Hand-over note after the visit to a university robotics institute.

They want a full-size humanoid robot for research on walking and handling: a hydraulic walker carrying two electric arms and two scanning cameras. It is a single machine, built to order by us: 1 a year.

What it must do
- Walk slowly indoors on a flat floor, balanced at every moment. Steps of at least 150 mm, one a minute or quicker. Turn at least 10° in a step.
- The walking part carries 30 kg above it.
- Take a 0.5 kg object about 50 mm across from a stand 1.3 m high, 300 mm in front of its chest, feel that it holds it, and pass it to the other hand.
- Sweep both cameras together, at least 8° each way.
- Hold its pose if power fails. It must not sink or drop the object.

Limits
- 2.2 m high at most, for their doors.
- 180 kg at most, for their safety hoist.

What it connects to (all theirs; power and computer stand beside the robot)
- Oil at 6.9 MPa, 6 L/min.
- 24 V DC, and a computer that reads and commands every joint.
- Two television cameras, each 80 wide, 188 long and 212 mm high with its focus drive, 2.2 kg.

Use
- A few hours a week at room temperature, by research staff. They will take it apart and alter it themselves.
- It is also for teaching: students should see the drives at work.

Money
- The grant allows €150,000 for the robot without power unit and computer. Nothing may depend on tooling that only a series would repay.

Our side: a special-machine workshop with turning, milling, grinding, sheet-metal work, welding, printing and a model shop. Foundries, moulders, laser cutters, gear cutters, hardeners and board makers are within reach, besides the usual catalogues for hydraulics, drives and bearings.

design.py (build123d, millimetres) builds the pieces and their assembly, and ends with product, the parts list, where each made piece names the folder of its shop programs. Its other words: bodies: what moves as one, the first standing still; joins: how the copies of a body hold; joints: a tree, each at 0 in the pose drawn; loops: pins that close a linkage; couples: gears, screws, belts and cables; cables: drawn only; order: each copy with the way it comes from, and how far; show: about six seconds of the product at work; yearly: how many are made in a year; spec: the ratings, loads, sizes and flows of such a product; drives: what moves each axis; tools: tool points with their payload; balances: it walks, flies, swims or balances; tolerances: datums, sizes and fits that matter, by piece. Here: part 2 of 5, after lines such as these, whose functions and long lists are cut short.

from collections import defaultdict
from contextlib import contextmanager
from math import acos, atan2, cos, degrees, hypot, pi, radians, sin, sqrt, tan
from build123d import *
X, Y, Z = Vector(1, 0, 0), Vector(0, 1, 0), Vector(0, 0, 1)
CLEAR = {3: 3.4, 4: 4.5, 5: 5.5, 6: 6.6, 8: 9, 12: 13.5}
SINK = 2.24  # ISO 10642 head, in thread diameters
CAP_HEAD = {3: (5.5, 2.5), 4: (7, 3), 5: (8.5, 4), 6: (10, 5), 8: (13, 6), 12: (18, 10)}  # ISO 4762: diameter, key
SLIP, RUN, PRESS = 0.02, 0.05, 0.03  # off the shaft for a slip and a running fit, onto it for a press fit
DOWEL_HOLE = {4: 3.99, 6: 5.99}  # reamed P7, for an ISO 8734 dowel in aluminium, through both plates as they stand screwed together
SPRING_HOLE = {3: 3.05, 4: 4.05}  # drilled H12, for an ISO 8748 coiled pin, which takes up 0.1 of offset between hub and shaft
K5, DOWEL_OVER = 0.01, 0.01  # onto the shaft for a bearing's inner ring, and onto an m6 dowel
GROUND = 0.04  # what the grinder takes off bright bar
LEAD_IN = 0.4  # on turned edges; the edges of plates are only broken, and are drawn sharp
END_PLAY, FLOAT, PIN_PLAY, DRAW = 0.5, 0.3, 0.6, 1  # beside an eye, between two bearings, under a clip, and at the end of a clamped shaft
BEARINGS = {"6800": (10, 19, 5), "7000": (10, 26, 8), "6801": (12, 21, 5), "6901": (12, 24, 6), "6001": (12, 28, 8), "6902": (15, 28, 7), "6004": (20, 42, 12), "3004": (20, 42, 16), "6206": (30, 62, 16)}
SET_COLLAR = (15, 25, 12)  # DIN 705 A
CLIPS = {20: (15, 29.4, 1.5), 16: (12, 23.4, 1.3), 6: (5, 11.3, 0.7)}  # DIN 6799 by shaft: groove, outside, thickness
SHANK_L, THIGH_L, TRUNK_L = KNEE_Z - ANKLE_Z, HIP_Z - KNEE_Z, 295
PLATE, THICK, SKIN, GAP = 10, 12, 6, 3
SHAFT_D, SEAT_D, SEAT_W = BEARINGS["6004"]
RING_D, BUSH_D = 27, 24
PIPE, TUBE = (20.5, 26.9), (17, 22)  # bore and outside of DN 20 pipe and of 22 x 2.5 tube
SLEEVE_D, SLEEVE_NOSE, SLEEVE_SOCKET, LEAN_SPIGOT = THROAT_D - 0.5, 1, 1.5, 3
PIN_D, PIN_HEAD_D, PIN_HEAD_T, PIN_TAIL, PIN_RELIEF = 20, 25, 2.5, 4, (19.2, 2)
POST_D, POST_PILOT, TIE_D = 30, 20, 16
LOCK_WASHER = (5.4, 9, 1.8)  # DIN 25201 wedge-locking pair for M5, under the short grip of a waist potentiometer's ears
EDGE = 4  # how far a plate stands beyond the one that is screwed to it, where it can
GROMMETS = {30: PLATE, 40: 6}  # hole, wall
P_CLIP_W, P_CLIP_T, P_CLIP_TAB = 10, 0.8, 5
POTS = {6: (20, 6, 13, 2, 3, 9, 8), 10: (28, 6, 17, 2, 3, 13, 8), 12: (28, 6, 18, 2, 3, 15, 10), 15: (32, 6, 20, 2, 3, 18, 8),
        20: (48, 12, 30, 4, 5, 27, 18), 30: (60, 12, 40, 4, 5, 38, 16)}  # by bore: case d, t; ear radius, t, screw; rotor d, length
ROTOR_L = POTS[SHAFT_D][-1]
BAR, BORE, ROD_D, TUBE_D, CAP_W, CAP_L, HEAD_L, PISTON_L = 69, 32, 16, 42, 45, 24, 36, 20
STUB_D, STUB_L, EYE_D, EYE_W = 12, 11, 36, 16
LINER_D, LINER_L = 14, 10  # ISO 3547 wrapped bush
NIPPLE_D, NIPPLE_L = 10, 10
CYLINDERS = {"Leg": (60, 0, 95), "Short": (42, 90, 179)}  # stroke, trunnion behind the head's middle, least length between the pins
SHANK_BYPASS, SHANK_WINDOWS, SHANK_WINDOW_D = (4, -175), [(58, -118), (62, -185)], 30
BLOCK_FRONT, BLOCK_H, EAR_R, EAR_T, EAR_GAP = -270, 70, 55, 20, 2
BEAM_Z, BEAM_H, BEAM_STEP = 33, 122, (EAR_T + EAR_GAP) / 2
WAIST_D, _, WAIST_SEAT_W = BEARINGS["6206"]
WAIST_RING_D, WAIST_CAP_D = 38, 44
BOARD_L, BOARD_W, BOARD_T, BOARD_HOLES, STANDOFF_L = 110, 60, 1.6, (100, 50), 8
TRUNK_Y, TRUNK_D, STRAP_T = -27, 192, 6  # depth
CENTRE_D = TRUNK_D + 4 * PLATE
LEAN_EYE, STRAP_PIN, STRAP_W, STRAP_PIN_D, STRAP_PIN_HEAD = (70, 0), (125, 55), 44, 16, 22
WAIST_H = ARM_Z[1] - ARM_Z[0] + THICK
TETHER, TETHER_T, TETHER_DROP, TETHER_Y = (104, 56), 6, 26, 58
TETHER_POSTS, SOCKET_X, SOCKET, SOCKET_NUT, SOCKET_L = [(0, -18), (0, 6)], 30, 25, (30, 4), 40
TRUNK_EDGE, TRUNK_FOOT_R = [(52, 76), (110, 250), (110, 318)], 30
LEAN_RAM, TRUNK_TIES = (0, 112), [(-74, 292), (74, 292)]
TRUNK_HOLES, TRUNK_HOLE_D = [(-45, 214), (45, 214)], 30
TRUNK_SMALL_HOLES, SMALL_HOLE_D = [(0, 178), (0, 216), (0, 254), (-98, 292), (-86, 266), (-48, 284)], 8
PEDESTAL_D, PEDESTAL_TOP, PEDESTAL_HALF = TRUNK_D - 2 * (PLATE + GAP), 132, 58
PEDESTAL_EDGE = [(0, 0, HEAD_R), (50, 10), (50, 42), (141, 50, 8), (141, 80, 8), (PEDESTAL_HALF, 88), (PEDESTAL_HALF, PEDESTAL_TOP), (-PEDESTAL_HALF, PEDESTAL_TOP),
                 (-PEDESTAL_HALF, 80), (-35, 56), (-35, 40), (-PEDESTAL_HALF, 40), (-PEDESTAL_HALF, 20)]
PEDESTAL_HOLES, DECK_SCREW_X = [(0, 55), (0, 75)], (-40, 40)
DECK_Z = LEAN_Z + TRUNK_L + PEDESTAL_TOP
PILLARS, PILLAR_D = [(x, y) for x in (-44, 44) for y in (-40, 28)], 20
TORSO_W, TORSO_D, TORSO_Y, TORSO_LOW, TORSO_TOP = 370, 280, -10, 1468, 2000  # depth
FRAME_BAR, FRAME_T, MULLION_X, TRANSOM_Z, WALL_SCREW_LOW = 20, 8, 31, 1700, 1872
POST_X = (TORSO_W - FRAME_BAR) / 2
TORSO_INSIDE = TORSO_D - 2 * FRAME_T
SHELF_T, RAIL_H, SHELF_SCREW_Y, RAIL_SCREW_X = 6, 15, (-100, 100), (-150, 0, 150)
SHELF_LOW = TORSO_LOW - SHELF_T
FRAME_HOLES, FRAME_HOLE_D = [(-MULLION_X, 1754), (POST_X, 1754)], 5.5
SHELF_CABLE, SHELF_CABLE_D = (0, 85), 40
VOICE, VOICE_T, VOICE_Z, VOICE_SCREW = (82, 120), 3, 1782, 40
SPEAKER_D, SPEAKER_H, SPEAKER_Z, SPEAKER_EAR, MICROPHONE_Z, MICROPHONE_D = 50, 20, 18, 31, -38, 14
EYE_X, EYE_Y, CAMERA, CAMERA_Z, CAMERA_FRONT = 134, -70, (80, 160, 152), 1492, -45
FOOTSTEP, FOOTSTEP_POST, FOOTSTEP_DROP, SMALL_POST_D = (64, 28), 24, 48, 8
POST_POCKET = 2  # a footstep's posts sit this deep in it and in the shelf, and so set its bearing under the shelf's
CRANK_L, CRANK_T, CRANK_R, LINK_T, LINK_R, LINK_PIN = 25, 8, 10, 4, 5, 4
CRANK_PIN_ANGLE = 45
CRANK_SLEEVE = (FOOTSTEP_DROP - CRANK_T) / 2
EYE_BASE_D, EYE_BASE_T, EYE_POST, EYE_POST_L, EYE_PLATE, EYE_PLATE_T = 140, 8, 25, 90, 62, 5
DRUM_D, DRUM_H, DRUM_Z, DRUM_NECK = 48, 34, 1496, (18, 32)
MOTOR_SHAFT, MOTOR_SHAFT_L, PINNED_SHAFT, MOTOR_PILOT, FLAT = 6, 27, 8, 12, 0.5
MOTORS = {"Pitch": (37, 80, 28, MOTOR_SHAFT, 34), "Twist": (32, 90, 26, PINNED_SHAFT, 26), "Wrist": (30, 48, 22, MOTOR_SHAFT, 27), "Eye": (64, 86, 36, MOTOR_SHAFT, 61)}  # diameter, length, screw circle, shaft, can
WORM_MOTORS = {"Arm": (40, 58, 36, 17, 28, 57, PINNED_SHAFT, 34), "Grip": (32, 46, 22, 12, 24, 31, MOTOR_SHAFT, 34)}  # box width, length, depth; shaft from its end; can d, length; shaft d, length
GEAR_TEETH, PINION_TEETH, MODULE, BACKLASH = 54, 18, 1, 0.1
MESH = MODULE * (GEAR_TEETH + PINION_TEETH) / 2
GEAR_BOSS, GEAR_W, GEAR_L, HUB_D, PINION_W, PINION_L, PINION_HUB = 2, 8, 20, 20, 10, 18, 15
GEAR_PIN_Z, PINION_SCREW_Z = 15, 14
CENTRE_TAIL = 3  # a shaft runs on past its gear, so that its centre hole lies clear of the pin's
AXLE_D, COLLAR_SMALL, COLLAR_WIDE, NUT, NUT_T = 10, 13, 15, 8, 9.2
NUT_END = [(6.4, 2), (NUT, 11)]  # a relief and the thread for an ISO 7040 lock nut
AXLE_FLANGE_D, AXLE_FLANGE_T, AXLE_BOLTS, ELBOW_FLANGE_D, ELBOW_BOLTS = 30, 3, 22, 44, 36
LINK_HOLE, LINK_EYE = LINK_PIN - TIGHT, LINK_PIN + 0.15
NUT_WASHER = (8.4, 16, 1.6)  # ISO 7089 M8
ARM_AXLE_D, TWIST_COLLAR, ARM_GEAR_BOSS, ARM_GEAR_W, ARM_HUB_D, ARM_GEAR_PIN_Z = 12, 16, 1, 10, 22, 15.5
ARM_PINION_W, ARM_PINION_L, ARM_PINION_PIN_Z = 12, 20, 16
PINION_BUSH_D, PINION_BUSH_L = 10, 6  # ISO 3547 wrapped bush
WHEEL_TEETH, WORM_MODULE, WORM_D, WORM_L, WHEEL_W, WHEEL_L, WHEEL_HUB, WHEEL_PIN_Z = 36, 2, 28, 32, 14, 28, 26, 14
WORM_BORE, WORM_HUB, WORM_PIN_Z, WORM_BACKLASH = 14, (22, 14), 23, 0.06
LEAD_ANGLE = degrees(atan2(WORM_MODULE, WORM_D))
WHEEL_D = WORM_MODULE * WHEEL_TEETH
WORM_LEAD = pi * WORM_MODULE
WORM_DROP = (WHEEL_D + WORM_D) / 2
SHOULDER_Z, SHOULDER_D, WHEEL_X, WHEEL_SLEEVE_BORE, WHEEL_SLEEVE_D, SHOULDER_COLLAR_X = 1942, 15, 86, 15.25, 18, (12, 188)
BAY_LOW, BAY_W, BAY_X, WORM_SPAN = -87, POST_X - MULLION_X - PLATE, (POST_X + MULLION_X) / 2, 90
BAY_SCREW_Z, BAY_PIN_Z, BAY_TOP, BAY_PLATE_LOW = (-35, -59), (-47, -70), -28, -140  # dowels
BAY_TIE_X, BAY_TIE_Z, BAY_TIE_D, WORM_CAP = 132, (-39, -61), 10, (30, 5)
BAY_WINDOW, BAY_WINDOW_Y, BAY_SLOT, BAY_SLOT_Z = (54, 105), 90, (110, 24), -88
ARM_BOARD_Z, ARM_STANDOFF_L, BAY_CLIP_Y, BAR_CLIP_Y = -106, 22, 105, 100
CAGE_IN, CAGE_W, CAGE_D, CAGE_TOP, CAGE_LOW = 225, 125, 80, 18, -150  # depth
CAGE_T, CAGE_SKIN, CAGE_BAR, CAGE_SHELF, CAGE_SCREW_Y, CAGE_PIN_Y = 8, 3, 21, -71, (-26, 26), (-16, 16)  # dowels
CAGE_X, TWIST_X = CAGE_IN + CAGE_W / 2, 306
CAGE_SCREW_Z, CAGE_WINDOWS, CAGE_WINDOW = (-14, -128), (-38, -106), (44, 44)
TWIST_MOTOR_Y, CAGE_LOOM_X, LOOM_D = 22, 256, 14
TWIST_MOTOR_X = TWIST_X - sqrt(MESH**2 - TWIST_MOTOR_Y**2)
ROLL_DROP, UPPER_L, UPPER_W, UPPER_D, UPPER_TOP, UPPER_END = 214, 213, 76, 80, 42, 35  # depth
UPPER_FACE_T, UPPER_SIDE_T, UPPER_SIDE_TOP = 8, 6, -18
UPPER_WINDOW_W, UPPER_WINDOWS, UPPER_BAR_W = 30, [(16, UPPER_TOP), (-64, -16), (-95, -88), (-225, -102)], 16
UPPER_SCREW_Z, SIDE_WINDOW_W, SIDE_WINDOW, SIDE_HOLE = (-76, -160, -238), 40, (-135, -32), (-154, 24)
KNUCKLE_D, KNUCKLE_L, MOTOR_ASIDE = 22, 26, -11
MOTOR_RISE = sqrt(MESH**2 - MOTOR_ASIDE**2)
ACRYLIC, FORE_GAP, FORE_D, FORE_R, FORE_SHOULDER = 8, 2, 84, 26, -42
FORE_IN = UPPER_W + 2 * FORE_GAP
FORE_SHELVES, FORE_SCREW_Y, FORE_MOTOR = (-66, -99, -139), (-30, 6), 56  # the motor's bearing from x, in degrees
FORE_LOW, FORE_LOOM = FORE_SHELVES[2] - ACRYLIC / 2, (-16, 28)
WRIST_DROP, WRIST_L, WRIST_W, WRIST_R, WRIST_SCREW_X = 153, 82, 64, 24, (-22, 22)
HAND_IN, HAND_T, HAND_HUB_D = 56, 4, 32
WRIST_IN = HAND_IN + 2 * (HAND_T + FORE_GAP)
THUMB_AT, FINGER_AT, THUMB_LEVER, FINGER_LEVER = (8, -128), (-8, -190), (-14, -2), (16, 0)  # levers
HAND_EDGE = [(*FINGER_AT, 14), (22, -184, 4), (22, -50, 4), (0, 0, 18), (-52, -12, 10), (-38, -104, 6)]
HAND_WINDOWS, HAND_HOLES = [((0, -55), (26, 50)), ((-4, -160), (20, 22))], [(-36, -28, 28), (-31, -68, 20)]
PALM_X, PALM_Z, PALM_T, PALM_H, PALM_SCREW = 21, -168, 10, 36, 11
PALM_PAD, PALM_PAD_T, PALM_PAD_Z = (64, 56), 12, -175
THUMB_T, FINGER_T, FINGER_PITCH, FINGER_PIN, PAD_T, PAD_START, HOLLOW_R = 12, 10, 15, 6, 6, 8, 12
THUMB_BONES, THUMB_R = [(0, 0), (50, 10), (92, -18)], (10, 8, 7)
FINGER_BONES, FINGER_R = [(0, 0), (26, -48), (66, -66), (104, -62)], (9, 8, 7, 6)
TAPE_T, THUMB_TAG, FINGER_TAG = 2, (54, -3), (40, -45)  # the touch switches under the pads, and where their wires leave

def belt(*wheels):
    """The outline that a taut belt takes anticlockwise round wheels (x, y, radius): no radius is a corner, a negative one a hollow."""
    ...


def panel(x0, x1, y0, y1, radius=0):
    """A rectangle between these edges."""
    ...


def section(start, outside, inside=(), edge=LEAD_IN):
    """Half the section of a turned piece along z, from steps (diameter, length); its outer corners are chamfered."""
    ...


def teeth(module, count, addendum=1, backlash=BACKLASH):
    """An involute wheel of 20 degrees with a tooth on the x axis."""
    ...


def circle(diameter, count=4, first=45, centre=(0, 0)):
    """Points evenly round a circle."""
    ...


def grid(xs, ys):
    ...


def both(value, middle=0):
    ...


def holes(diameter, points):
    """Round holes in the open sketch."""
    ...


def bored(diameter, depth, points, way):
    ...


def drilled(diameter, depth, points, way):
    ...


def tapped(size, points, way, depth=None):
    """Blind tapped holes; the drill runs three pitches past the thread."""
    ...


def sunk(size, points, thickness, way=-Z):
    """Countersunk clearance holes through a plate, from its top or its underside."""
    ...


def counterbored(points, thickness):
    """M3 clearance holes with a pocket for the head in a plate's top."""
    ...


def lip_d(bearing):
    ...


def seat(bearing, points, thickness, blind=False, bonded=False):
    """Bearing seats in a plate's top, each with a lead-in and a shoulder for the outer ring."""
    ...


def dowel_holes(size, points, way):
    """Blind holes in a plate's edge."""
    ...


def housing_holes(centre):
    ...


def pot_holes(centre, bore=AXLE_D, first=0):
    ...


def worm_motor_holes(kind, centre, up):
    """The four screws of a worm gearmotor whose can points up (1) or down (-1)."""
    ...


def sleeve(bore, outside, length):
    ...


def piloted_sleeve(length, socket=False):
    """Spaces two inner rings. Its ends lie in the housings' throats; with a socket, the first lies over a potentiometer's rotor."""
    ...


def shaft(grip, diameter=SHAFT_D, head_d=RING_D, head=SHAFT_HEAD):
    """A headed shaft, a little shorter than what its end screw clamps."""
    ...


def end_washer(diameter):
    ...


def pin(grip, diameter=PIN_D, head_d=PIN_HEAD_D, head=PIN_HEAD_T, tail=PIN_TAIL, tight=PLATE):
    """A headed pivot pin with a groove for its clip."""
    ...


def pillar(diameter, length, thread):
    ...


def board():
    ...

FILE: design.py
def make_tether_plate():
    with BuildPart() as part:
        with BuildSketch():
            RectangleRounded(*TETHER, 4)
            holes(CLEAR[6], TETHER_POSTS)
            holes(SOCKET + 0.5, grid(both(SOCKET_X), [0]))
        extrude(amount=TETHER_T / 2, both=True)
    return part.part


def make_tether_spacer(): return sleeve(CLEAR[6], 12, TETHER_DROP)
def make_waist_shaft(): return shaft(WAIST_H, WAIST_D, WAIST_CAP_D)
def make_waist_washer(): return end_washer(WAIST_CAP_D)
def make_waist_shim(): return sleeve(WAIST_D + 0.5, WAIST_RING_D, EAR_GAP)  # the upper one is faced to the gap that the stack leaves
def make_waist_ring(): return sleeve(WAIST_D + 0.5, WAIST_RING_D, EAR_T + EAR_GAP - WAIST_SEAT_W)
def make_waist_sleeve(): return sleeve(WAIST_D + 0.5, WAIST_RING_D, BEAM_H - 2 * (BEAM_STEP + WAIST_SEAT_W + POTS[WAIST_D][-1]))
def make_waist_pin(): return pin(WAIST_H, tight=THICK)


# Trunk link, strap and pedestal


def make_trunk_plate():
    top = TRUNK_EDGE[-1][1]
    with BuildPart() as part:
        with BuildSketch():
            add(belt((0, 0, TRUNK_FOOT_R), *TRUNK_EDGE, *[(-x, z) for x, z in TRUNK_EDGE[::-1]]))
            holes(BUSH_D, [(0, 0)])
            holes(POST_PILOT, [LEAN_RAM, (0, TRUNK_L)])
            holes(TRUNK_HOLE_D, TRUNK_HOLES)
            holes(SMALL_HOLE_D + 0.5, TRUNK_SMALL_HOLES)
        extrude(amount=PLATE / 2, both=True)
        sunk(6, TRUNK_TIES, PLATE)
        bored(6, top - TRUNK_L, [(0, top)], -Y)
    return part.part


def make_strap():
    with BuildPart() as part:
        with BuildSketch():
            add(panel(*both(STRAP_W / 2), -STRAP_PIN_D, TRUNK_L + STRAP_PIN_D, 8))
            holes(STRAP_PIN_D, [(0, 0), (0, TRUNK_L)])
        extrude(amount=STRAP_T / 2, both=True)
    return part.part


def make_pedestal_plate():
    with BuildPart() as part:
        with BuildSketch():
            add(belt(*PEDESTAL_EDGE))
            housing_holes((0, 0))
            holes(STRAP_PIN_D, [STRAP_PIN])
            holes(SMALL_HOLE_D + 0.5, PEDESTAL_HOLES)
        extrude(amount=PLATE / 2, both=True)
        tapped(6, grid(DECK_SCREW_X, [PEDESTAL_TOP]), -Y)
    return part.part


DECK_SCREWS = grid(DECK_SCREW_X, both((PEDESTAL_D - PLATE) / 2, TRUNK_Y))


def make_pedestal_deck():
    with BuildPart() as part:
        with BuildSketch():
            add(panel(*both(PEDESTAL_HALF), *both(PEDESTAL_D / 2 + EDGE, TRUNK_Y)))
            holes(CLEAR[6], PILLARS)
        extrude(amount=PLATE / 2, both=True)
        sunk(6, DECK_SCREWS, PLATE)
    return part.part


def make_pedestal_shaft():
    with BuildPart() as part:
        revolve(section(0, [(SHAFT_D - GROUND, TRUNK_D)]))
    return part.part


def make_lean_sleeve():
    """Its spigots rest in the trunk plates until the shaft comes."""
    spigot, length = (BUSH_D - 0.2, LEAN_SPIGOT), TRUNK_D - 2 * PLATE
    with BuildPart() as part:
        revolve(section(-LEAN_SPIGOT, [spigot, (PIPE[1], length), spigot], [(PIPE[0], length + 2 * LEAN_SPIGOT)], 0.3))
    return part.part


def make_trunk_tie(): return pillar(TIE_D, TRUNK_D - 2 * PLATE, 6)
def make_lean_shaft(): return shaft(CENTRE_D - 2 * PLATE + 2 * SEAT_W + ROTOR_L)
def make_lean_pin(): return pin(CENTRE_D)
def make_pedestal_sleeve(): return piloted_sleeve(PEDESTAL_D - 2 * SEAT_W)
def make_pedestal_ring(): return sleeve(*PIPE, GAP)
def make_strap_lower_pin(): return pin(PLATE + (PLATE + STRAP_T) / 2, STRAP_PIN_D, STRAP_PIN_HEAD, tight=0)
def make_strap_upper_pin(): return pin((PLATE + STRAP_T) / 2 + 2 * PLATE + GAP, STRAP_PIN_D, STRAP_PIN_HEAD, tight=0)
def make_strap_washer(): return sleeve(*TUBE, (PLATE - STRAP_T) / 2 - 0.2)
def make_strap_spacer(): return sleeve(*TUBE, (PLATE - STRAP_T) / 2 + PLATE + GAP - 0.2)
def make_torso_pillar(): return pillar(PILLAR_D, SHELF_LOW - DECK_Z - PLATE, 6)


# Torso

FRAME_SCREWS = grid(both(POST_X) + both(MULLION_X), (TORSO_TOP - FRAME_BAR / 2, WALL_SCREW_LOW, TRANSOM_Z)) + grid(both(POST_X), [TORSO_LOW + FRAME_BAR / 2])
VOICE_SCREWS = grid(both(MULLION_X), both(VOICE_SCREW))
RAIL_Y = both(TORSO_D / 2 - FRAME_BAR / 2, TORSO_Y)
EYE_POSTS = grid(both(EYE_POST), both(EYE_POST))


def make_torso_frame():
    inner, bay = TORSO_W / 2 - FRAME_BAR, (TRANSOM_Z + FRAME_BAR / 2, TORSO_TOP - FRAME_BAR)
    with BuildPart() as part:
        with BuildSketch():
            add(panel(*both(TORSO_W / 2), TORSO_LOW, TORSO_TOP))
            add(panel(-inner, inner, TORSO_LOW, TRANSOM_Z - FRAME_BAR / 2), mode=Mode.SUBTRACT)
            for x0, x1 in ((-inner, -MULLION_X - FRAME_BAR / 2), both(MULLION_X - FRAME_BAR / 2), (MULLION_X + FRAME_BAR / 2, inner)):
                add(panel(x0, x1, *bay, 1), mode=Mode.SUBTRACT)
            holes(3, [(x, VOICE_Z + z) for x, z in VOICE_SCREWS])
            holes(FRAME_HOLE_D, FRAME_HOLES)
        extrude(amount=FRAME_T / 2, both=True)
        sunk(4, FRAME_SCREWS, FRAME_T)
    return part.part


def make_torso_bar():
    with BuildPart() as part:
        Box(TORSO_INSIDE, FRAME_BAR, PLATE)
        bored(4, PLATE, [(BAR_CLIP_Y, 0, -PLATE / 2)], Z)
        for way in (-1, 1):
            tapped(4, [(way * TORSO_INSIDE / 2, 0)], X * -way)
    return part.part


def make_torso_sill():
    with BuildPart() as part:
        Box(TORSO_INSIDE, FRAME_BAR, FRAME_BAR)
        for way in (-1, 1):
            tapped(4, [(way * TORSO_INSIDE / 2, 0)], X * -way)
        tapped(5, [(y, 0, -FRAME_BAR / 2) for y in SHELF_SCREW_Y], Z)
    return part.part


def make_shelf():
    """It lies with its seats downward."""
    spindles, posts = grid((-EYE_X, 0, EYE_X), [EYE_Y]), grid(both(FOOTSTEP_POST, -EYE_X) + both(FOOTSTEP_POST, EYE_X), [EYE_Y])
    with BuildPart() as part:
        with BuildSketch():
            add(panel(*both(TORSO_W / 2), *both(TORSO_D / 2, TORSO_Y)))
            holes(CLEAR[6], PILLARS)
            holes(CLEAR[5], grid(both(POST_X), [TORSO_Y + y for y in SHELF_SCREW_Y]))
            holes(4, grid(RAIL_SCREW_X, RAIL_Y))
            holes(CLEAR[3], posts + [(x, EYE_Y + y) for x, y in EYE_POSTS])
            holes(SHELF_CABLE_D, [SHELF_CABLE])
        extrude(amount=SHELF_T / 2, both=True)
        seat("6800", spindles, SHELF_T)
        bored(SMALL_POST_D, POST_POCKET, [(*p, SHELF_T / 2) for p in posts], -Z)
    return part.part


def make_shelf_rail():
    with BuildPart() as part:
        Box(TORSO_W, FRAME_BAR, RAIL_H)
        bored(CLEAR[4], RAIL_H, [(x, 0, -RAIL_H / 2) for x in RAIL_SCREW_X], Z)
        bored(CLEAR[4], FRAME_BAR, grid(both(POST_X), [-FRAME_BAR / 2]), Y)
    return part.part


def make_side_rail():
    length = TORSO_D - 2 * FRAME_BAR
    with BuildPart() as part:
        Box(length, FRAME_BAR, RAIL_H)
        bored(CLEAR[5], RAIL_H, [(y, 0, -RAIL_H / 2) for y in SHELF_SCREW_Y], Z)
        for way in (-1, 1):
            tapped(4, [(way * length / 2, 0)], X * -way)
    return part.part


def make_voice_plate():
    with BuildPart() as part:
        with BuildSketch():
            RectangleRounded(*VOICE, 3)
            holes(CLEAR[3], VOICE_SCREWS)
            holes(3, grid([0], both(SPEAKER_EAR, SPEAKER_Z)))
            holes(SPEAKER_D - 12, [(0, SPEAKER_Z)])
            holes(MICROPHONE_D, [(0, MICROPHONE_Z)])
        extrude(amount=VOICE_T / 2, both=True)
    return part.part


# Eyes

CRANK_PIN = X.rotate(Axis.Z, CRANK_PIN_ANGLE)


def flanged_axle(boss, length, pin_at, flange=AXLE_FLANGE_D, bolts=circle(AXLE_BOLTS, 3, 0), diameter=AXLE_D, collar=COLLAR_SMALL, pin_d=3):
    """A flange, a collar, a shank with a cross hole for a gear's or crank's pin, and a thread."""
    with BuildPart() as part:
        revolve(section(-AXLE_FLANGE_T, [(flange, AXLE_FLANGE_T), (collar, boss), (diameter - SLIP, length - NUT_END[0][1]), *NUT_END]))
        bored(CLEAR[3], AXLE_FLANGE_T, bolts, -Z)
        bored(SPRING_HOLE[pin_d], diameter, [(-diameter / 2, 0, boss + pin_at)], X)
    return part.part


def make_footstep():
    with BuildPart() as part:
        with BuildSketch():
            RectangleRounded(*FOOTSTEP, 3)
            holes(CLEAR[3], grid(both(FOOTSTEP_POST), [0]))
        extrude(amount=SHELF_T / 2, both=True)
        seat("6800", [(0, 0)], SHELF_T)
        bored(SMALL_POST_D, POST_POCKET, [(x, 0, SHELF_T / 2) for x in both(FOOTSTEP_POST)], -Z)
    return part.part


def make_eye_crank():
    with BuildPart() as part:
        with BuildSketch():
            add(belt((0, 0, CRANK_R), (0, -CRANK_L, LINK_R + 1)))
            holes(AXLE_D, [(0, 0)])
            holes(LINK_HOLE, [(0, -CRANK_L)])
        extrude(amount=CRANK_T / 2, both=True)
        bored(SPRING_HOLE[3], 3 * CRANK_R, [CRANK_PIN * -1.5 * CRANK_R], CRANK_PIN)
    return part.part


def make_eye_bar():
    with BuildPart() as part:
        with BuildSketch():
            SlotCenterToCenter(2 * EYE_X, 2 * LINK_R)
            holes(LINK_EYE, grid((-EYE_X, 0, EYE_X), [0]))
        extrude(amount=LINK_T / 2, both=True)
    return part.part


def make_link_pin():
    with BuildPart() as part:
        revolve(section(-2, [(2 * LINK_PIN, 2), (LINK_PIN, LINK_T + END_PLAY + CRANK_T)], edge=0.3))
    return part.part


def make_eye_base():
    with BuildPart() as part:
        with BuildSketch():
            Circle(EYE_BASE_D / 2)
            holes(CLEAR[3], EYE_POSTS)
            holes(CLEAR[6] + 6, [(x, y - EYE_Y) for x, y in PILLARS if y < 0])
            holes(COLLAR_WIDE + 1, [(0, 0)])
            pot_holes((0, 0))
        extrude(amount=EYE_BASE_T / 2, both=True)
    return part.part


def make_eye_plate():
    with BuildPart() as part:
        with BuildSketch():
            RectangleRounded(EYE_PLATE + 2, EYE_PLATE + 2, 4)
            holes(CLEAR[3], EYE_POSTS)
            holes(MOTOR_PILOT + 0.5, [(0, 0)])
        extrude(amount=EYE_PLATE_T / 2, both=True)
        sunk(3, circle(MOTORS["Eye"][2], 2, 0), EYE_PLATE_T)
    return part.part

def make_eye_drum():
    """Couples the eye motor to the middle crank; z runs up from the shelf's underside."""
    low, top = -CRANK_SLEEVE - CRANK_T - 2, DRUM_Z - SHELF_LOW + DRUM_H + DRUM_NECK[1]
    with BuildPart() as part:
        revolve(section(low, [(AXLE_D - SLIP, DRUM_Z - SHELF_LOW - low), (DRUM_D, DRUM_H), DRUM_NECK]))
        drilled(MOTOR_SHAFT, 22, [(0, 0, top)], -Z)
        bored(4, DRUM_NECK[0] / 2, [(DRUM_NECK[0] / 2, 0, top - 8)], -X)
        bored(SPRING_HOLE[3], AXLE_D, [CRANK_PIN * -AXLE_D / 2 - Z * FOOTSTEP_DROP / 2], CRANK_PIN)
    return part.part


SMALL_W = BEARINGS["6800"][2]


def make_camera_spindle(): return flanged_axle(CAMERA_Z - AXLE_FLANGE_T - SHELF_LOW - SMALL_W, FOOTSTEP_DROP + 2 * SMALL_W, SMALL_W + FOOTSTEP_DROP / 2)
def make_crank_sleeve(): return sleeve(AXLE_D + 0.2, COLLAR_SMALL, CRANK_SLEEVE)
def make_footstep_post(): return pillar(SMALL_POST_D - RUN, FOOTSTEP_DROP + 2 * POST_POCKET, 3)
def make_eye_post(): return pillar(SMALL_POST_D, EYE_POST_L, 3)


# Gears


def gear(bore, boss, width, hub, pin_d, pin_at):
    with BuildPart() as part:
        revolve(section(0, [boss, (hub, GEAR_L - boss[1])], edge=0))
        extrude(Pos(0, 0, boss[1]) * teeth(MODULE, GEAR_TEETH), width, dir=Z)
        bored(bore, GEAR_L, [(0, 0)], Z)
        chamfer(part.faces().sort_by(Axis.Z)[-1].edges(), LEAD_IN)
        bored(SPRING_HOLE[pin_d], hub, [(-hub / 2, 0, pin_at)], X)
    return part.part


def make_pinion():
    """Its set screw bears on the flat of the motor's shaft."""
    with BuildPart() as part:
        revolve(section(0, [(PINION_HUB, PINION_L)], edge=0))
        extrude(teeth(MODULE, PINION_TEETH), PINION_W, dir=Z)
        bored(MOTOR_SHAFT, PINION_L, [(0, 0)], Z)
        chamfer(part.faces().sort_by(Axis.Z)[-1].edges(), LEAD_IN)
        bored(4, PINION_HUB / 2, [(PINION_HUB / 2, 0, PINION_SCREW_Z)], -X)
    return part.part


def make_arm_pinion():
    with BuildPart() as part:
        revolve(section(0, [(PINION_HUB, ARM_PINION_L)], edge=0))
        extrude(teeth(MODULE, PINION_TEETH), ARM_PINION_W, dir=Z)
        bored(PINNED_SHAFT, ARM_PINION_L, [(0, 0)], Z)
        chamfer(part.faces().sort_by(Axis.Z)[-1].edges(), LEAD_IN)
        bored(SPRING_HOLE[3], PINION_HUB, [(PINION_HUB / 2, 0, ARM_PINION_PIN_Z)], -X)
    return part.part


TWIST_PINION_L = CAGE_SHELF - CAGE_LOW - 1.5 * PLATE - 2 * END_PLAY
TWIST_SOCKET = 16
TWIST_PINION_PIN_Z = TWIST_PINION_L - TWIST_SOCKET / 2


def make_twist_pinion():
    """It reaches from the motor's shaft under the cage's shelf to a bush in its floor."""
    journal = PINION_BUSH_L + END_PLAY
    with BuildPart() as part:
        revolve(section(-journal, [(PINNED_SHAFT - SLIP, journal), (PINION_HUB, TWIST_PINION_L)], edge=0))
        chamfer([part.edges().filter_by(GeomType.CIRCLE).sort_by(Axis.Z)[k] for k in (0, -1)], LEAD_IN)
        extrude(teeth(MODULE, PINION_TEETH), ARM_PINION_W, dir=Z)
        drilled(PINNED_SHAFT, TWIST_SOCKET + 2, [(0, 0, TWIST_PINION_L)], -Z)
        bored(SPRING_HOLE[3], PINION_HUB, [(PINION_HUB / 2, 0, TWIST_PINION_PIN_Z)], -X)
    return part.part


def make_worm_wheel():
    twist = degrees(WHEEL_W * tan(radians(LEAD_ANGLE)) / (WHEEL_D / 2))
    face = Pos(0, 0, -WHEEL_W / 2) * Rot(0, 0, -twist / 2) * teeth(WORM_MODULE, WHEEL_TEETH, 1.4, WORM_BACKLASH)
    with BuildPart() as part:
        add(Solid.extrude_linear_with_rotation(face, (0, 0, -WHEEL_W / 2), (0, 0, WHEEL_W), twist))
        Torus(WORM_DROP, WORM_D / 2 - WORM_MODULE, rotation=(0, 0, 180 / WHEEL_TEETH), mode=Mode.SUBTRACT)
        revolve(section(0, [(WHEEL_HUB, WHEEL_L - WHEEL_W / 2)], edge=0))
        bored(SHOULDER_D, WHEEL_L, [(0, 0, -WHEEL_W / 2)], Z)
        chamfer(part.faces().sort_by(Axis.Z)[-1].edges(), LEAD_IN)
        bored(SPRING_HOLE[4], WHEEL_HUB, [(-WHEEL_HUB / 2, 0, WHEEL_PIN_Z)], X)
    return part.part


def make_worm():
    """One right-handed start; a groove crosses the x axis in the middle."""
    tip, root = WORM_D + 2 * WORM_MODULE, WORM_D - 2.5 * WORM_MODULE
    floor = WORM_LEAD / 2 - 2 * 1.25 * WORM_MODULE * tan(radians(20))
    mouth, out = floor + (tip + 1 - root) * tan(radians(20)), (tip + 1) / 2
    profile = Face(Wire.make_polygon([(root / 2, 0, -floor / 2), (out, 0, -mouth / 2), (out, 0, mouth / 2), (root / 2, 0, floor / 2)]))
    groove = Solid.sweep(profile, Wire([Edge.make_helix(WORM_LEAD, WORM_LEAD, WORM_D / 2)]), is_frenet=True)
    with BuildPart() as part:
        revolve(section(-WORM_L / 2, [(tip, WORM_L), WORM_HUB], [(WORM_BORE, WORM_L + WORM_HUB[1])]))
        for turn in range(-4, 4):
            add(Pos(0, 0, turn * WORM_LEAD) * groove, mode=Mode.SUBTRACT, clean=False)
        bored(SPRING_HOLE[4], WORM_HUB[0], [(-WORM_HUB[0] / 2, 0, WORM_PIN_Z)], X)
    return part.part


THRUST_W = BEARINGS["7000"][2]


def make_worm_shaft():
    with BuildPart() as part:
        revolve(section(-WORM_SPAN / 2 - THRUST_W, [(AXLE_D + K5, THRUST_W), (WORM_BORE - SLIP, WORM_SPAN), (AXLE_D - SLIP, PLATE + GEAR_L + CENTRE_TAIL)]))
        bored(SPRING_HOLE[4], WORM_BORE, [(-WORM_BORE / 2, 0, WORM_PIN_Z)], X)
        bored(SPRING_HOLE[3], AXLE_D, [(-AXLE_D / 2, 0, WORM_SPAN / 2 + PLATE + GEAR_PIN_Z)], X)
    return part.part


def make_worm_cap():
    """Keeps the grease in the worm's front bearing."""
    spigot = PLATE - THRUST_W - END_PLAY
    with BuildPart() as part:
        revolve(section(-spigot, [(lip_d("7000") - RUN, spigot), WORM_CAP]))
    return part.part


def make_gear(): return gear(AXLE_D, (COLLAR_SMALL, GEAR_BOSS), GEAR_W, HUB_D, 3, GEAR_PIN_Z)
def make_arm_gear(): return gear(ARM_AXLE_D, (COLLAR_WIDE, ARM_GEAR_BOSS), ARM_GEAR_W, ARM_HUB_D, 4, ARM_GEAR_PIN_Z)


# Shoulder bay and cage

WORM_AT = (WHEEL_X - BAY_X, -WORM_DROP)
BAY_PLATE_Y = (WORM_SPAN + PLATE) / 2
SHOULDER_START = SHOULDER_COLLAR_X[0] - 2
CAGE_SIDE_X = both((CAGE_W - CAGE_T) / 2, CAGE_X)
CAGE_FLOOR = CAGE_LOW + PLATE / 2
CAGE_INSIDE = (CAGE_W - 2 * CAGE_T, CAGE_D - 2 * CAGE_SKIN)


def make_bay_wall():
    top = TORSO_TOP - SHOULDER_Z
    with BuildPart() as part:
        with BuildSketch():
            add(panel(*both(TORSO_INSIDE / 2), BAY_LOW, top))
            with Locations(*grid(both(BAY_WINDOW_Y), [(BAY_LOW + top) / 2])):
                RectangleRounded(*BAY_WINDOW, 8, mode=Mode.SUBTRACT)
            holes(CLEAR[4], grid(both(BAY_PLATE_Y), BAY_SCREW_Z))
            holes(DOWEL_HOLE[4], grid(both(BAY_PLATE_Y), BAY_PIN_Z))
            pot_holes((0, 0), SHOULDER_D, 90)
        extrude(amount=PLATE / 2, both=True)
        seat("6902", [(0, 0)], PLATE)
        for way in (-1, 1):
            tapped(4, grid([way * TORSO_INSIDE / 2], (top - FRAME_BAR / 2, WALL_SCREW_LOW - SHOULDER_Z)), X * -way, 11)
        tapped(4, grid(both(BAY_CLIP_Y), [BAY_LOW]), Y)
    return part.part


def bay_plate(hand, rear):
    """One of the two plates that carry a worm, its seat on top; the rear one also carries the motor and a board."""
    worm = (hand * WORM_AT[0], WORM_AT[1])
    motor = (worm[0], worm[1] - MESH)
    with BuildPart() as part:
        with BuildSketch():
            add(panel(*both(BAY_W / 2), BAY_PLATE_LOW, BAY_TOP))
            holes(CLEAR[5], grid([hand * (BAY_TIE_X - BAY_X)], BAY_TIE_Z))
            if rear:
                holes(MOTOR_PILOT + 0.5, [motor])
                holes(3, grid(both(BOARD_HOLES[0] / 2), both(BOARD_HOLES[1] / 2, ARM_BOARD_Z)))
            else:
                with Locations((0, BAY_SLOT_Z)):
                    RectangleRounded(*BAY_SLOT, 3, mode=Mode.SUBTRACT)
                holes(SMALL_HOLE_D + 0.5, grid((-40, 0, 40), [BAY_PLATE_LOW + 20]))
        extrude(amount=PLATE / 2, both=True)
        seat("7000", [worm], PLATE)
        if rear:
            sunk(3, circle(MOTORS["Pitch"][2], 2, 0, motor), PLATE, Z)
        for way in (-1, 1):
            tapped(4, grid([way * BAY_W / 2], BAY_SCREW_Z), X * -way)
            dowel_holes(4, grid([way * BAY_W / 2], BAY_PIN_Z), X * -way)
    return part.part


def make_shoulder_shaft():
    with BuildPart() as part:
        revolve(section(SHOULDER_START, [(SHOULDER_D - GROUND, CAGE_IN + CAGE_W - SHOULDER_START)]))
        bored(SPRING_HOLE[4], SHOULDER_D, [(-SHOULDER_D / 2, 0, x) for x in (WHEEL_X + WHEEL_PIN_Z, *CAGE_SIDE_X)], X)
    return part.part


def make_cage_side():
    with BuildPart() as part:
        with BuildSketch():
            add(panel(*both(CAGE_INSIDE[1] / 2), CAGE_LOW, CAGE_TOP))
            holes(SHOULDER_D, [(0, 0)])
            holes(CLEAR[3], grid(CAGE_SCREW_Y, (CAGE_SHELF, CAGE_FLOOR)))
            holes(DOWEL_HOLE[4], grid(CAGE_PIN_Y, (CAGE_SHELF, CAGE_FLOOR)))
            with Locations(*grid([0], CAGE_WINDOWS)):
                RectangleRounded(*CAGE_WINDOW, 4, mode=Mode.SUBTRACT)
        extrude(amount=CAGE_T / 2, both=True)
        bored(SPRING_HOLE[4], CAGE_TOP - CAGE_WINDOWS[0] - CAGE_WINDOW[1] / 2, [(0, CAGE_TOP)], -Y)
        for way in (-1, 1):
            tapped(3, grid([way * CAGE_INSIDE[1] / 2], CAGE_SCREW_Z), X * -way, 8)
    return part.part


def make_cage_face():
    with BuildPart() as part:
        with BuildSketch():
            add(panel(*both(CAGE_W / 2), CAGE_LOW, CAGE_TOP))
            add(panel(*both(CAGE_W / 2 - CAGE_BAR), CAGE_LOW + CAGE_BAR, CAGE_TOP - CAGE_BAR + 4, 1), mode=Mode.SUBTRACT)
        extrude(amount=CAGE_SKIN / 2, both=True)
        sunk(3, grid(both((CAGE_W - CAGE_T) / 2), CAGE_SCREW_Z), CAGE_SKIN)
    return part.part


def cage_deck(motor):
    axis, motor_at = (TWIST_X - CAGE_X, 0), (TWIST_MOTOR_X - CAGE_X, TWIST_MOTOR_Y)
    with BuildPart() as part:
        with BuildSketch():
            Rectangle(*CAGE_INSIDE)
            if motor:
                holes(MOTOR_PILOT + 0.5, [motor_at])
                pot_holes(axis, ARM_AXLE_D, 90)
            else:
                holes(PINION_BUSH_D, [(motor_at[0], -motor_at[1])])
                holes(SHANK_WINDOW_D, [(CAGE_LOOM_X - CAGE_X, 0)])
        extrude(amount=PLATE / 2, both=True)
        seat("6001", [axis], PLATE)
        if motor:
            sunk(3, circle(MOTORS["Twist"][2], 2, 0, motor_at), PLATE)
        for way in (-1, 1):
            tapped(3, grid([way * CAGE_INSIDE[0] / 2], CAGE_SCREW_Y), X * -way)
            dowel_holes(4, grid([way * CAGE_INSIDE[0] / 2], CAGE_PIN_Y), X * -way)
    return part.part


WIDE_W, ARM_ROTOR_L = BEARINGS["6001"][2], POTS[ARM_AXLE_D][-1]
TWIST_GEAR = ROLL_DROP + CAGE_FLOOR + PLATE / 2
TWIST_FOOT, TWIST_NECK = TWIST_GEAR - WIDE_W, ROLL_DROP + CAGE_SHELF - PLATE / 2
TWIST_TOP = TWIST_NECK + WIDE_W + ARM_ROTOR_L


def make_twist_shaft():
    """Its knuckle holds the shoulder roll axle, along y."""
    shank = TWIST_TOP + NUT_WASHER[2] - TWIST_FOOT - NUT_END[0][1]
    with BuildPart() as part:
        revolve(section(-KNUCKLE_L / 2, [(KNUCKLE_D, KNUCKLE_L), (TWIST_COLLAR, TWIST_FOOT - KNUCKLE_L / 2), (ARM_AXLE_D - SLIP, shank), *NUT_END]))
        bored(ARM_AXLE_D, KNUCKLE_D, [(0, -KNUCKLE_D / 2)], Y)
        bored(SPRING_HOLE[4], KNUCKLE_D, [(-KNUCKLE_D / 2, 0, z) for z in (0, TWIST_GEAR + ARM_GEAR_PIN_Z)], X)
    return part.part


def make_bay_tie(): return pillar(BAY_TIE_D, WORM_SPAN, 5)
def make_left_worm_plate(): return bay_plate(-1, False)
def make_right_worm_plate(): return bay_plate(1, False)
def make_left_motor_plate(): return bay_plate(1, True)
def make_right_motor_plate(): return bay_plate(-1, True)
def make_arm_board(): return board()
def make_arm_board_spacer(): return sleeve(3.2, 6, ARM_STANDOFF_L)
def make_wheel_inner_sleeve(): return sleeve(WHEEL_SLEEVE_BORE, WHEEL_SLEEVE_D, WHEEL_X - WHEEL_W / 2 - MULLION_X - PLATE / 2)
def make_wheel_outer_sleeve(): return sleeve(WHEEL_SLEEVE_BORE, WHEEL_SLEEVE_D, POST_X - PLATE / 2 - POTS[SHOULDER_D][-1] - (WHEEL_X - WHEEL_W / 2 + WHEEL_L) - FLOAT)
def make_shoulder_ring(): return sleeve(WHEEL_SLEEVE_BORE, WHEEL_SLEEVE_D, MULLION_X + PLATE / 2 - BEARINGS["6902"][2] - SHOULDER_COLLAR_X[0] - SET_COLLAR[2])
def make_cage_shelf(): return cage_deck(True)
def make_cage_floor(): return cage_deck(False)
def make_twist_sleeve(): return sleeve(ARM_AXLE_D + 0.2, TWIST_COLLAR, TWIST_NECK - TWIST_GEAR - GEAR_L)


# Upper arm

UPPER_HALF = UPPER_D / 2 - UPPER_FACE_T
UPPER_LOW = -UPPER_L - UPPER_END
UPPER_SCREWS = grid(both((UPPER_W - UPPER_SIDE_T) / 2), UPPER_SCREW_Z)
ROLL_MOTOR, ELBOW_MOTOR = (0, -MESH), (MOTOR_ASIDE, MOTOR_RISE - UPPER_L)
ARM_PINION_END = 2 * UPPER_HALF - WORM_MOTORS["Arm"][2] - END_PLAY  # from the gearbox
ROLL_W, ELBOW_W = BEARINGS["6901"][2], BEARINGS["6801"][2]


def upper_face(motor):
    """Front or rear of the upper arm; the seat on top faces inward and doesn't break through. The bar in the front's window carries the roll pinion's bush."""
    with BuildPart() as part:
        with BuildSketch():
            add(panel(*both(UPPER_W / 2), UPPER_LOW, UPPER_TOP))
            for low, top in UPPER_WINDOWS[::3] if motor else UPPER_WINDOWS:
                add(panel(*both(UPPER_WINDOW_W / 2), low, top), mode=Mode.SUBTRACT)
            if not motor:
                add(panel(*both(UPPER_BAR_W / 2), *UPPER_WINDOWS[1]))
            holes(CLEAR[3], UPPER_SCREWS)
            pot_holes((0, 0), ARM_AXLE_D)
        extrude(amount=UPPER_FACE_T / 2, both=True)
        seat("6901", [(0, 0)], UPPER_FACE_T, blind=True)
        if motor:
            sunk(4, worm_motor_holes("Arm", ROLL_MOTOR, -1), UPPER_FACE_T, Z)
        else:
            bored(PINION_BUSH_D, PINION_BUSH_L + END_PLAY, [(*ROLL_MOTOR, UPPER_FACE_T / 2)], -Z)
    return part.part


def upper_side(motor):
    with BuildPart() as part:
        with BuildSketch():
            add(panel(*both(UPPER_HALF), UPPER_LOW, UPPER_SIDE_TOP))
            add(panel(*both(SIDE_WINDOW_W / 2 - 2), *SIDE_WINDOW, 4), mode=Mode.SUBTRACT)
            if motor:
                pot_holes((0, -UPPER_L), ARM_AXLE_D)
            else:
                holes(PINION_BUSH_D, [ELBOW_MOTOR])
                holes(SIDE_HOLE[1], [(0, SIDE_HOLE[0])])
        extrude(amount=UPPER_SIDE_T / 2, both=True)
        seat("6801", [(0, -UPPER_L)], UPPER_SIDE_T)
        if motor:
            sunk(4, worm_motor_holes("Arm", (-ELBOW_MOTOR[0], ELBOW_MOTOR[1]), 1), UPPER_SIDE_T, Z)
        for way in (-1, 1):
            tapped(3, grid([way * UPPER_HALF], UPPER_SCREW_Z), X * -way)
    return part.part


def make_roll_axle():
    end, journal = UPPER_HALF + ROLL_W, ARM_AXLE_D - SLIP
    with BuildPart() as part:
        revolve(section(-end, [(journal, end + KNUCKLE_D / 2), (COLLAR_WIDE, UPPER_HALF - ARM_ROTOR_L - KNUCKLE_D / 2 - FLOAT), (journal, FLOAT + ARM_ROTOR_L + ROLL_W)]))
        bored(SPRING_HOLE[4], ARM_AXLE_D, [(-ARM_AXLE_D / 2, 0, z) for z in (0, ARM_GEAR_PIN_Z - UPPER_HALF)], X)
    return part.part


ELBOW_HALF = UPPER_W / 2 - UPPER_SIDE_T
ELBOW_COLLAR = FORE_IN / 2 + ACRYLIC - ELBOW_HALF - ELBOW_W
ELBOW_RING_L = ELBOW_COLLAR + 1


def make_elbow_axle():
    """Its collar and the elbow ring pass through the acrylic, so that the nut clamps only metal."""
    grip = 2 * (ELBOW_HALF + ELBOW_W) + ELBOW_RING_L + NUT_WASHER[2]
    return flanged_axle(ELBOW_COLLAR, grip, ELBOW_W + ARM_GEAR_PIN_Z, ELBOW_FLANGE_D, circle(ELBOW_BOLTS, 6, 0), ARM_AXLE_D, COLLAR_WIDE - RUN, 4)


def make_upper_arm_front(): return upper_face(False)
def make_upper_arm_rear(): return upper_face(True)
def make_elbow_gear_side(): return upper_side(False)
def make_elbow_motor_side(): return upper_side(True)
def make_elbow_sleeve(): return sleeve(ARM_AXLE_D + 0.2, COLLAR_WIDE, 2 * ELBOW_HALF - GEAR_L - ARM_ROTOR_L)
def make_elbow_ring(): return sleeve(ARM_AXLE_D, COLLAR_WIDE - RUN, ELBOW_RING_L)


# Forearm and wrist

FORE_MOTOR_AT = circle(2 * MESH, 1, FORE_MOTOR)[0]
FORE_GEAR = FORE_SHELVES[1] + ACRYLIC / 2


def make_forearm_side():
    with BuildPart() as part:
        with BuildSketch():
            add(belt((-FORE_D / 2, FORE_LOW), (FORE_D / 2, FORE_LOW), (FORE_D / 2 - 10, FORE_SHOULDER, 10), (0, 0, FORE_R), (10 - FORE_D / 2, FORE_SHOULDER, 10)))
            holes(COLLAR_WIDE, [(0, 0)])
            holes(3, circle(ELBOW_BOLTS, 6, 90))
            holes(CLEAR[3], grid(FORE_SCREW_Y, FORE_SHELVES))
        extrude(amount=ACRYLIC / 2, both=True)
    return part.part


def forearm_shelf(level):
    """Level 0 is a plain tie, 1 carries the motor and the upper bearing, 2 the lower bearing, and lies seat down."""
    hand = -1 if level == 2 else 1
    with BuildPart() as part:
        with BuildSketch():
            Rectangle(FORE_IN, FORE_D)
            holes(LOOM_D + 4, [(hand * FORE_LOOM[0], FORE_LOOM[1])])
            if level == 0:
                holes(SIDE_WINDOW_W - 10, [(0, 0)])
            if level == 1:
                holes(MOTOR_PILOT + 0.5, [FORE_MOTOR_AT])
            if level == 2:
                holes(MOTORS["Wrist"][0] + 2, [(-FORE_MOTOR_AT[0], FORE_MOTOR_AT[1])])
                pot_holes((0, 0))
        extrude(amount=ACRYLIC / 2, both=True)
        if level:
            seat("6800", [(0, 0)], ACRYLIC, bonded=True)
        if level == 1:
            counterbored(circle(MOTORS["Wrist"][2], 2, 0, FORE_MOTOR_AT), ACRYLIC)
        for way in (-1, 1):
            tapped(3, grid([way * FORE_IN / 2], FORE_SCREW_Y), X * -way)
    return part.part


def make_wrist_top():
    with BuildPart() as part:
        with BuildSketch():
            Rectangle(WRIST_W, WRIST_IN)
            holes(3, circle(AXLE_BOLTS, 3, 0))
        extrude(amount=ACRYLIC / 2, both=True)
        for way in (-1, 1):
            tapped(3, grid(WRIST_SCREW_X, [way * WRIST_IN / 2]), Y * -way)
    return part.part


def make_wrist_side():
    axis, motor = (0, -WRIST_L), (0, MESH - WRIST_L)
    with BuildPart() as part:
        with BuildSketch():
            add(belt((*axis, WRIST_R), (WRIST_W / 2 - 10, motor[1] - 10, 10), (WRIST_W / 2, 0), (-WRIST_W / 2, 0), (10 - WRIST_W / 2, motor[1] - 10, 10)))
            holes(CLEAR[3], grid(WRIST_SCREW_X, [-ACRYLIC / 2]))
            holes(MOTOR_PILOT + 0.5, [motor])
            pot_holes(axis)
        extrude(amount=ACRYLIC / 2, both=True)
        seat("6800", [axis], ACRYLIC, bonded=True)
        counterbored(circle(MOTORS["Wrist"][2], 2, 0, motor), ACRYLIC)
    return part.part


WRIST_HALF = WRIST_IN / 2 + ACRYLIC
WRIST_GEAR = WRIST_HALF + FLOAT


def make_wrist_axle():
    start = -WRIST_GEAR - POTS[AXLE_D][-1]
    with BuildPart() as part:
        revolve(section(start - 2, [(COLLAR_WIDE, 2), (AXLE_D - SLIP, WRIST_GEAR + GEAR_L + CENTRE_TAIL - start)]))
        bored(SPRING_HOLE[3], AXLE_D, [(-AXLE_D / 2, 0, z) for z in (0, WRIST_GEAR + GEAR_PIN_Z)], X)
    return part.part


def make_forearm_tie(): return forearm_shelf(0)
def make_forearm_shelf(): return forearm_shelf(1)
def make_forearm_floor(): return forearm_shelf(2)
def make_forearm_axle(): return flanged_axle(FORE_LOW + WRIST_DROP - AXLE_FLANGE_T, FORE_GEAR + GEAR_L - FORE_LOW, FORE_GEAR + GEAR_PIN_Z - FORE_LOW)
def make_forearm_sleeve(): return sleeve(AXLE_D + 0.2, COLLAR_SMALL, FORE_GEAR - FORE_LOW - 2 * SMALL_W - POTS[AXLE_D][-1])
def make_wrist_ring(): return sleeve(AXLE_D + 0.2, COLLAR_SMALL, WRIST_HALF - SMALL_W - HAND_IN / 2 - HAND_T - FLOAT / 2)


# Hand

HUB_SCREWS = circle(AXLE_BOLTS, 2, 90)
PALM_SCREWS = grid([PALM_X], both(PALM_SCREW, PALM_Z))
THUMB_PIN_AT = (THUMB_AT[0] + THUMB_LEVER[0], THUMB_AT[1] + THUMB_LEVER[1])
FINGER_PIN_AT = (FINGER_AT[0] + FINGER_LEVER[0], FINGER_AT[1] + FINGER_LEVER[1])
GRIP_LINK_L = hypot(THUMB_PIN_AT[0] - FINGER_PIN_AT[0], THUMB_PIN_AT[1] - FINGER_PIN_AT[1])


def hand_side(way):
    with BuildPart() as part:
        with BuildSketch():
            add(belt(*HAND_EDGE))
            holes(AXLE_D, [(0, 0)])
            holes(FINGER_PIN, [FINGER_AT])
            holes(CLEAR[3], PALM_SCREWS + worm_motor_holes("Grip", THUMB_AT, 1)[::3] * (way > 0))
            if way < 0:
                holes(POTS[MOTOR_SHAFT][5] + 1, [THUMB_AT])
                pot_holes(THUMB_AT, MOTOR_SHAFT, 90)
            for middle, size in HAND_WINDOWS:
                with Locations(middle):
                    RectangleRounded(*size, 4, mode=Mode.SUBTRACT)
            for *middle, diameter in HAND_HOLES:
                holes(diameter, [tuple(middle)])
        extrude(amount=HAND_T / 2, both=True)
        sunk(3, HUB_SCREWS, HAND_T, Z * way)
    return part.part


def make_hand_hub():
    with BuildPart() as part:
        revolve(section(-HAND_IN / 2, [(HAND_HUB_D, HAND_IN)], [(AXLE_D, HAND_IN)]))
        for way in (-1, 1):
            tapped(3, [(*p, way * HAND_IN / 2) for p in HUB_SCREWS], Z * -way)
        bored(SPRING_HOLE[3], HAND_HUB_D, [(-HAND_HUB_D / 2, 0)], X)
    return part.part


def make_palm():
    with BuildPart() as part:
        Box(HAND_IN, PALM_H, PALM_T)
        for way in (-1, 1):
            tapped(3, grid([way * HAND_IN / 2], both(PALM_SCREW)), X * -way)
    return part.part


def make_palm_pad():
    with BuildPart() as part:
        with BuildSketch():
            RectangleRounded(*PALM_PAD, 20)
        extrude(amount=PALM_PAD_T / 2, both=True)
    return part.part


def digit(bones, radii, curl, grown=0):
    """The outline round a digit's joints, which bend anticlockwise (curl 1) or clockwise (-1); grown thickens its gripping side."""
    back = [(*bone, r) for bone, r in zip(bones, radii)]
    inner = []
    for (x0, y0), (x, y), (x1, y1), r in zip(bones, bones[1:], bones[2:], radii[1:]):
        way = (Vector(x - x0, y - y0).normalized() + Vector(x1 - x, y1 - y).normalized()).normalized()
        inner.append((x - curl * way.Y * (r + HOLLOW_R), y + curl * way.X * (r + HOLLOW_R), grown - HOLLOW_R))
    ends = [(*bones[k], radii[k] + grown) for k in (0, -1)]
    wheels = [ends[0], *back[1:-1], ends[1], *inner[::-1]]
    return belt(*wheels[::curl])


def covering(bones, radii, curl, inner, outer, width):
    """A layer on the gripping side of a digit, from just past its first knuckle to its tip."""
    along = (Vector(*bones[2]) - Vector(*bones[1])).normalized()
    root, tip, reach = Vector(*bones[1]) + along * PAD_START, Vector(*bones[-1]), 2 * radii[0] + PAD_T
    corners = [root, *map(Vector, bones[2:]), tip + X * reach, tip + (X + Y * curl) * reach, root + Z.cross(along) * curl * reach]
    with BuildPart() as part:
        with BuildSketch():
            add(digit(bones, radii, curl, outer))
            add(digit(bones, radii, curl, inner), mode=Mode.SUBTRACT)
            add(Face(Wire.make_polygon(corners[::curl])), mode=Mode.INTERSECT)
        extrude(amount=width / 2, both=True)
    return part.part


def make_thumb():
    with BuildPart() as part:
        with BuildSketch():
            add(digit(THUMB_BONES, THUMB_R, -1))
            add(belt((0, 0, THUMB_R[0] - 1), (*THUMB_LEVER, LINK_R + 1)))
            holes(MOTOR_SHAFT, [(0, 0)])
            holes(DOWEL_HOLE[LINK_PIN], [THUMB_LEVER])
        extrude(amount=THUMB_T / 2, both=True)
        bored(4, THUMB_R[0] + 1, [(0, THUMB_R[0] + 1)], -Y)
    return part.part


def make_finger():
    with BuildPart() as part:
        with BuildSketch():
            add(digit(FINGER_BONES, FINGER_R, 1))
            add(belt((0, 0, FINGER_R[0] - 1), (*FINGER_LEVER, LINK_R + 1)))
            holes(FINGER_PIN, [(0, 0)])
            holes(DOWEL_HOLE[LINK_PIN], [FINGER_LEVER])
        extrude(amount=FINGER_T / 2, both=True)
    return part.part


def make_grip_link():
    with BuildPart() as part:
        with BuildSketch():
            add(belt((0, 0, LINK_R), (GRIP_LINK_L, 0, LINK_R)))
            holes(LINK_EYE, [(0, 0), (GRIP_LINK_L, 0)])
        extrude(amount=LINK_T / 2, both=True)
    return part.part


def make_hand_motor_side(): return hand_side(1)
def make_hand_open_side(): return hand_side(-1)
def make_thumb_pad(): return covering(THUMB_BONES, THUMB_R, -1, TAPE_T, PAD_T, THUMB_T)
def make_finger_pad(): return covering(FINGER_BONES, FINGER_R, 1, TAPE_T, PAD_T, FINGER_T)

def make_finger_pin(): return pin(HAND_IN + 2 * HAND_T, FINGER_PIN, 10, 2, 2, tight=0)


# Bought parts


def socket(key, depth, top):
    extrude(Pos(0, 0, top) * Face(Wire.make_polygon(circle(key / cos(pi / 6), 6, 0))), depth, dir=-Z, mode=Mode.SUBTRACT)


def make_cap_screw(size, length):
    head, key = CAP_HEAD[size]
    with BuildPart() as part:
        revolve(section(-length, [(size, length), (head, size)], edge=0))
        socket(key, 0.55 * size, size)
    return part.part


def make_sunk_screw(size, length):
    with BuildPart() as part:
        revolve(Face(Wire.make_polygon([(0, 0, 0), (SINK * size / 2, 0, 0), (size / 2, 0, (1 - SINK) * size / 2), (size / 2, 0, -length), (0, 0, -length)])))
        socket(CAP_HEAD[size][1] * 0.8, 0.44 * size, 0)
    return part.part


def make_set_screw(size, length):
    with BuildPart() as part:
        revolve(section(-length, [(size, length)]))
        socket(size / 2, size / 2, 0)
    return part.part


def make_dowel(diameter, length):
    with BuildPart() as part:
        revolve(section(0, [(diameter + DOWEL_OVER, length)], edge=0.3))
    return part.part


def make_spring_pin(diameter, length):
    """As it sits in its hole."""
    return sleeve(diameter / 3, SPRING_HOLE[diameter] + PRESS, length)


def make_set_collar():
    bore, outside, width = SET_COLLAR
    with BuildPart() as part:
        revolve(section(0, [(outside, width)], [(bore, width)]))
        bored(6, outside / 2, [(outside / 2, 0, width / 2)], -X)
    return part.part


def nut(flats, bore, profile):
    """A hexagon, turned to this profile (radius, height)."""
    height = profile[-1][1]
    with BuildPart() as part:
        with BuildSketch():
            RegularPolygon(flats / 2, 6, major_radius=False)
            holes(bore, [(0, 0)])
        extrude(amount=height)
        revolve(Face(Wire.make_polygon([(0, 0, 0), *[(r, 0, z) for r, z in profile], (0, 0, height)])), mode=Mode.INTERSECT)
    return part.part


def make_lock_nut():
    return nut(13, NUT, [(6.4, 0), (7.6, 0.8), (7.6, 6), (6.4, 6.8), (6.1, 6.8), (6.1, 8.3), (5.2, NUT_T)])


def make_tether_nut():
    flats, height = SOCKET_NUT
    return nut(flats, SOCKET, [(0.49 * flats, 0), (0.59 * flats, 1), (0.59 * flats, height - 1), (0.49 * flats, height)])


def make_trunnion_bush():
    return sleeve(STUB_D, LINER_D + PRESS, LINER_L)


def make_pinion_bush():
    return sleeve(PINNED_SHAFT, PINION_BUSH_D + PRESS, PINION_BUSH_L)


def make_grommet(hole):
    wall = GROMMETS[hole]
    with BuildPart() as part:
        revolve(section(-wall / 2 - 2, [(hole + 4, 2), (hole, wall), (hole + 4, 2)], [(hole - 8, wall + 4)], 0.6))
    return part.part


def p_clip_middle(diameter):
    """The middle of a P-clip's loop, from its screw: along the face and above it."""
    return diameter / 2 + P_CLIP_T + P_CLIP_TAB, diameter / 2 + P_CLIP_T


def make_p_clip(diameter):
    reach, radius = p_clip_middle(diameter)
    with BuildPart() as part:
        with BuildSketch(Plane.XZ):
            add(panel(-P_CLIP_TAB, reach, 0, 2 * P_CLIP_T))
            with Locations((reach, radius)):
                Circle(radius - 0.1)
            holes(diameter, [(reach, radius)])
        extrude(amount=P_CLIP_W / 2, both=True)
        bored(CLEAR[4], 2 * P_CLIP_T, [(0, 0)], Z)
    return part.part


def make_nut_washer():
    return sleeve(*NUT_WASHER)


def make_lock_washer():
    return sleeve(*LOCK_WASHER)


def make_clip(shaft_d):
    groove, outside, thickness = CLIPS[shaft_d]
    with BuildPart() as part:
        with BuildSketch():
            Circle(outside / 2)
            holes(groove, [(0, 0)])
            add(panel(0, outside, *both(0.42 * groove)), mode=Mode.SUBTRACT)
        extrude(amount=thickness)
    return part.part


def make_bearing(size, ring):
    bore, outside, width = BEARINGS[size]
    split = bore + 0.32 * (outside - bore)
    with BuildPart() as part:
        revolve(section(0, [(outside, width)], [(split + 0.4, width)], 0.3) if ring == "outer" else section(0, [(split, width)], [(bore, width)], 0.3))
    return part.part


def cylinder_ends(kind):
    """The middles of a cylinder's head and tail cap, and the ends of its bore; its trunnions are at z = 0 and its eye toward +z."""
    stroke, head, _ = CYLINDERS[kind]
    front = head - HEAD_L / 2
    rear = front - stroke - PISTON_L
    return head, rear - CAP_L / 2, front, rear


def make_barrel(kind):
    head, tail, front, rear = cylinder_ends(kind)
    with BuildPart() as part:
        for middle, length in ((head, HEAD_L), (tail, CAP_L)):
            with BuildSketch(Plane.XY.offset(middle)):
                RectangleRounded(CAP_W, CAP_W, 6)
            extrude(amount=length / 2, both=True)
            with Locations((0, CAP_W / 2, middle)):
                Cylinder(NIPPLE_D / 2, 2 * NIPPLE_L, rotation=(90, 0, 0))
        revolve(section(rear, [(TUBE_D, front - rear)], edge=0))
        Cylinder((STUB_D - RUN) / 2, CAP_W + 2 * STUB_L, rotation=(0, 90, 0))
        revolve(section(rear - CAP_L, [(ROD_D + 0.1, CAP_L), (BORE, front - rear), (ROD_D + 0.1, HEAD_L)], edge=0), mode=Mode.SUBTRACT)
    return part.part


def make_rod(kind):
    """Its eye is at the origin."""
    stroke, _, least = CYLINDERS[kind]
    rear = cylinder_ends(kind)[3]
    tail = stroke + CAP_L + 2
    with BuildPart() as part:
        revolve(section(rear - least - tail, [(ROD_D, tail), (BORE - 0.1, PISTON_L), (ROD_D, least - rear - PISTON_L - EYE_D / 2 - 8), (ROD_D - 1, 11)], edge=0))
        Cylinder(EYE_D / 2, EYE_W, rotation=(0, 90, 0))
        bored(PIN_D, EYE_W, [(-EYE_W / 2, 0)], X)
    return part.part
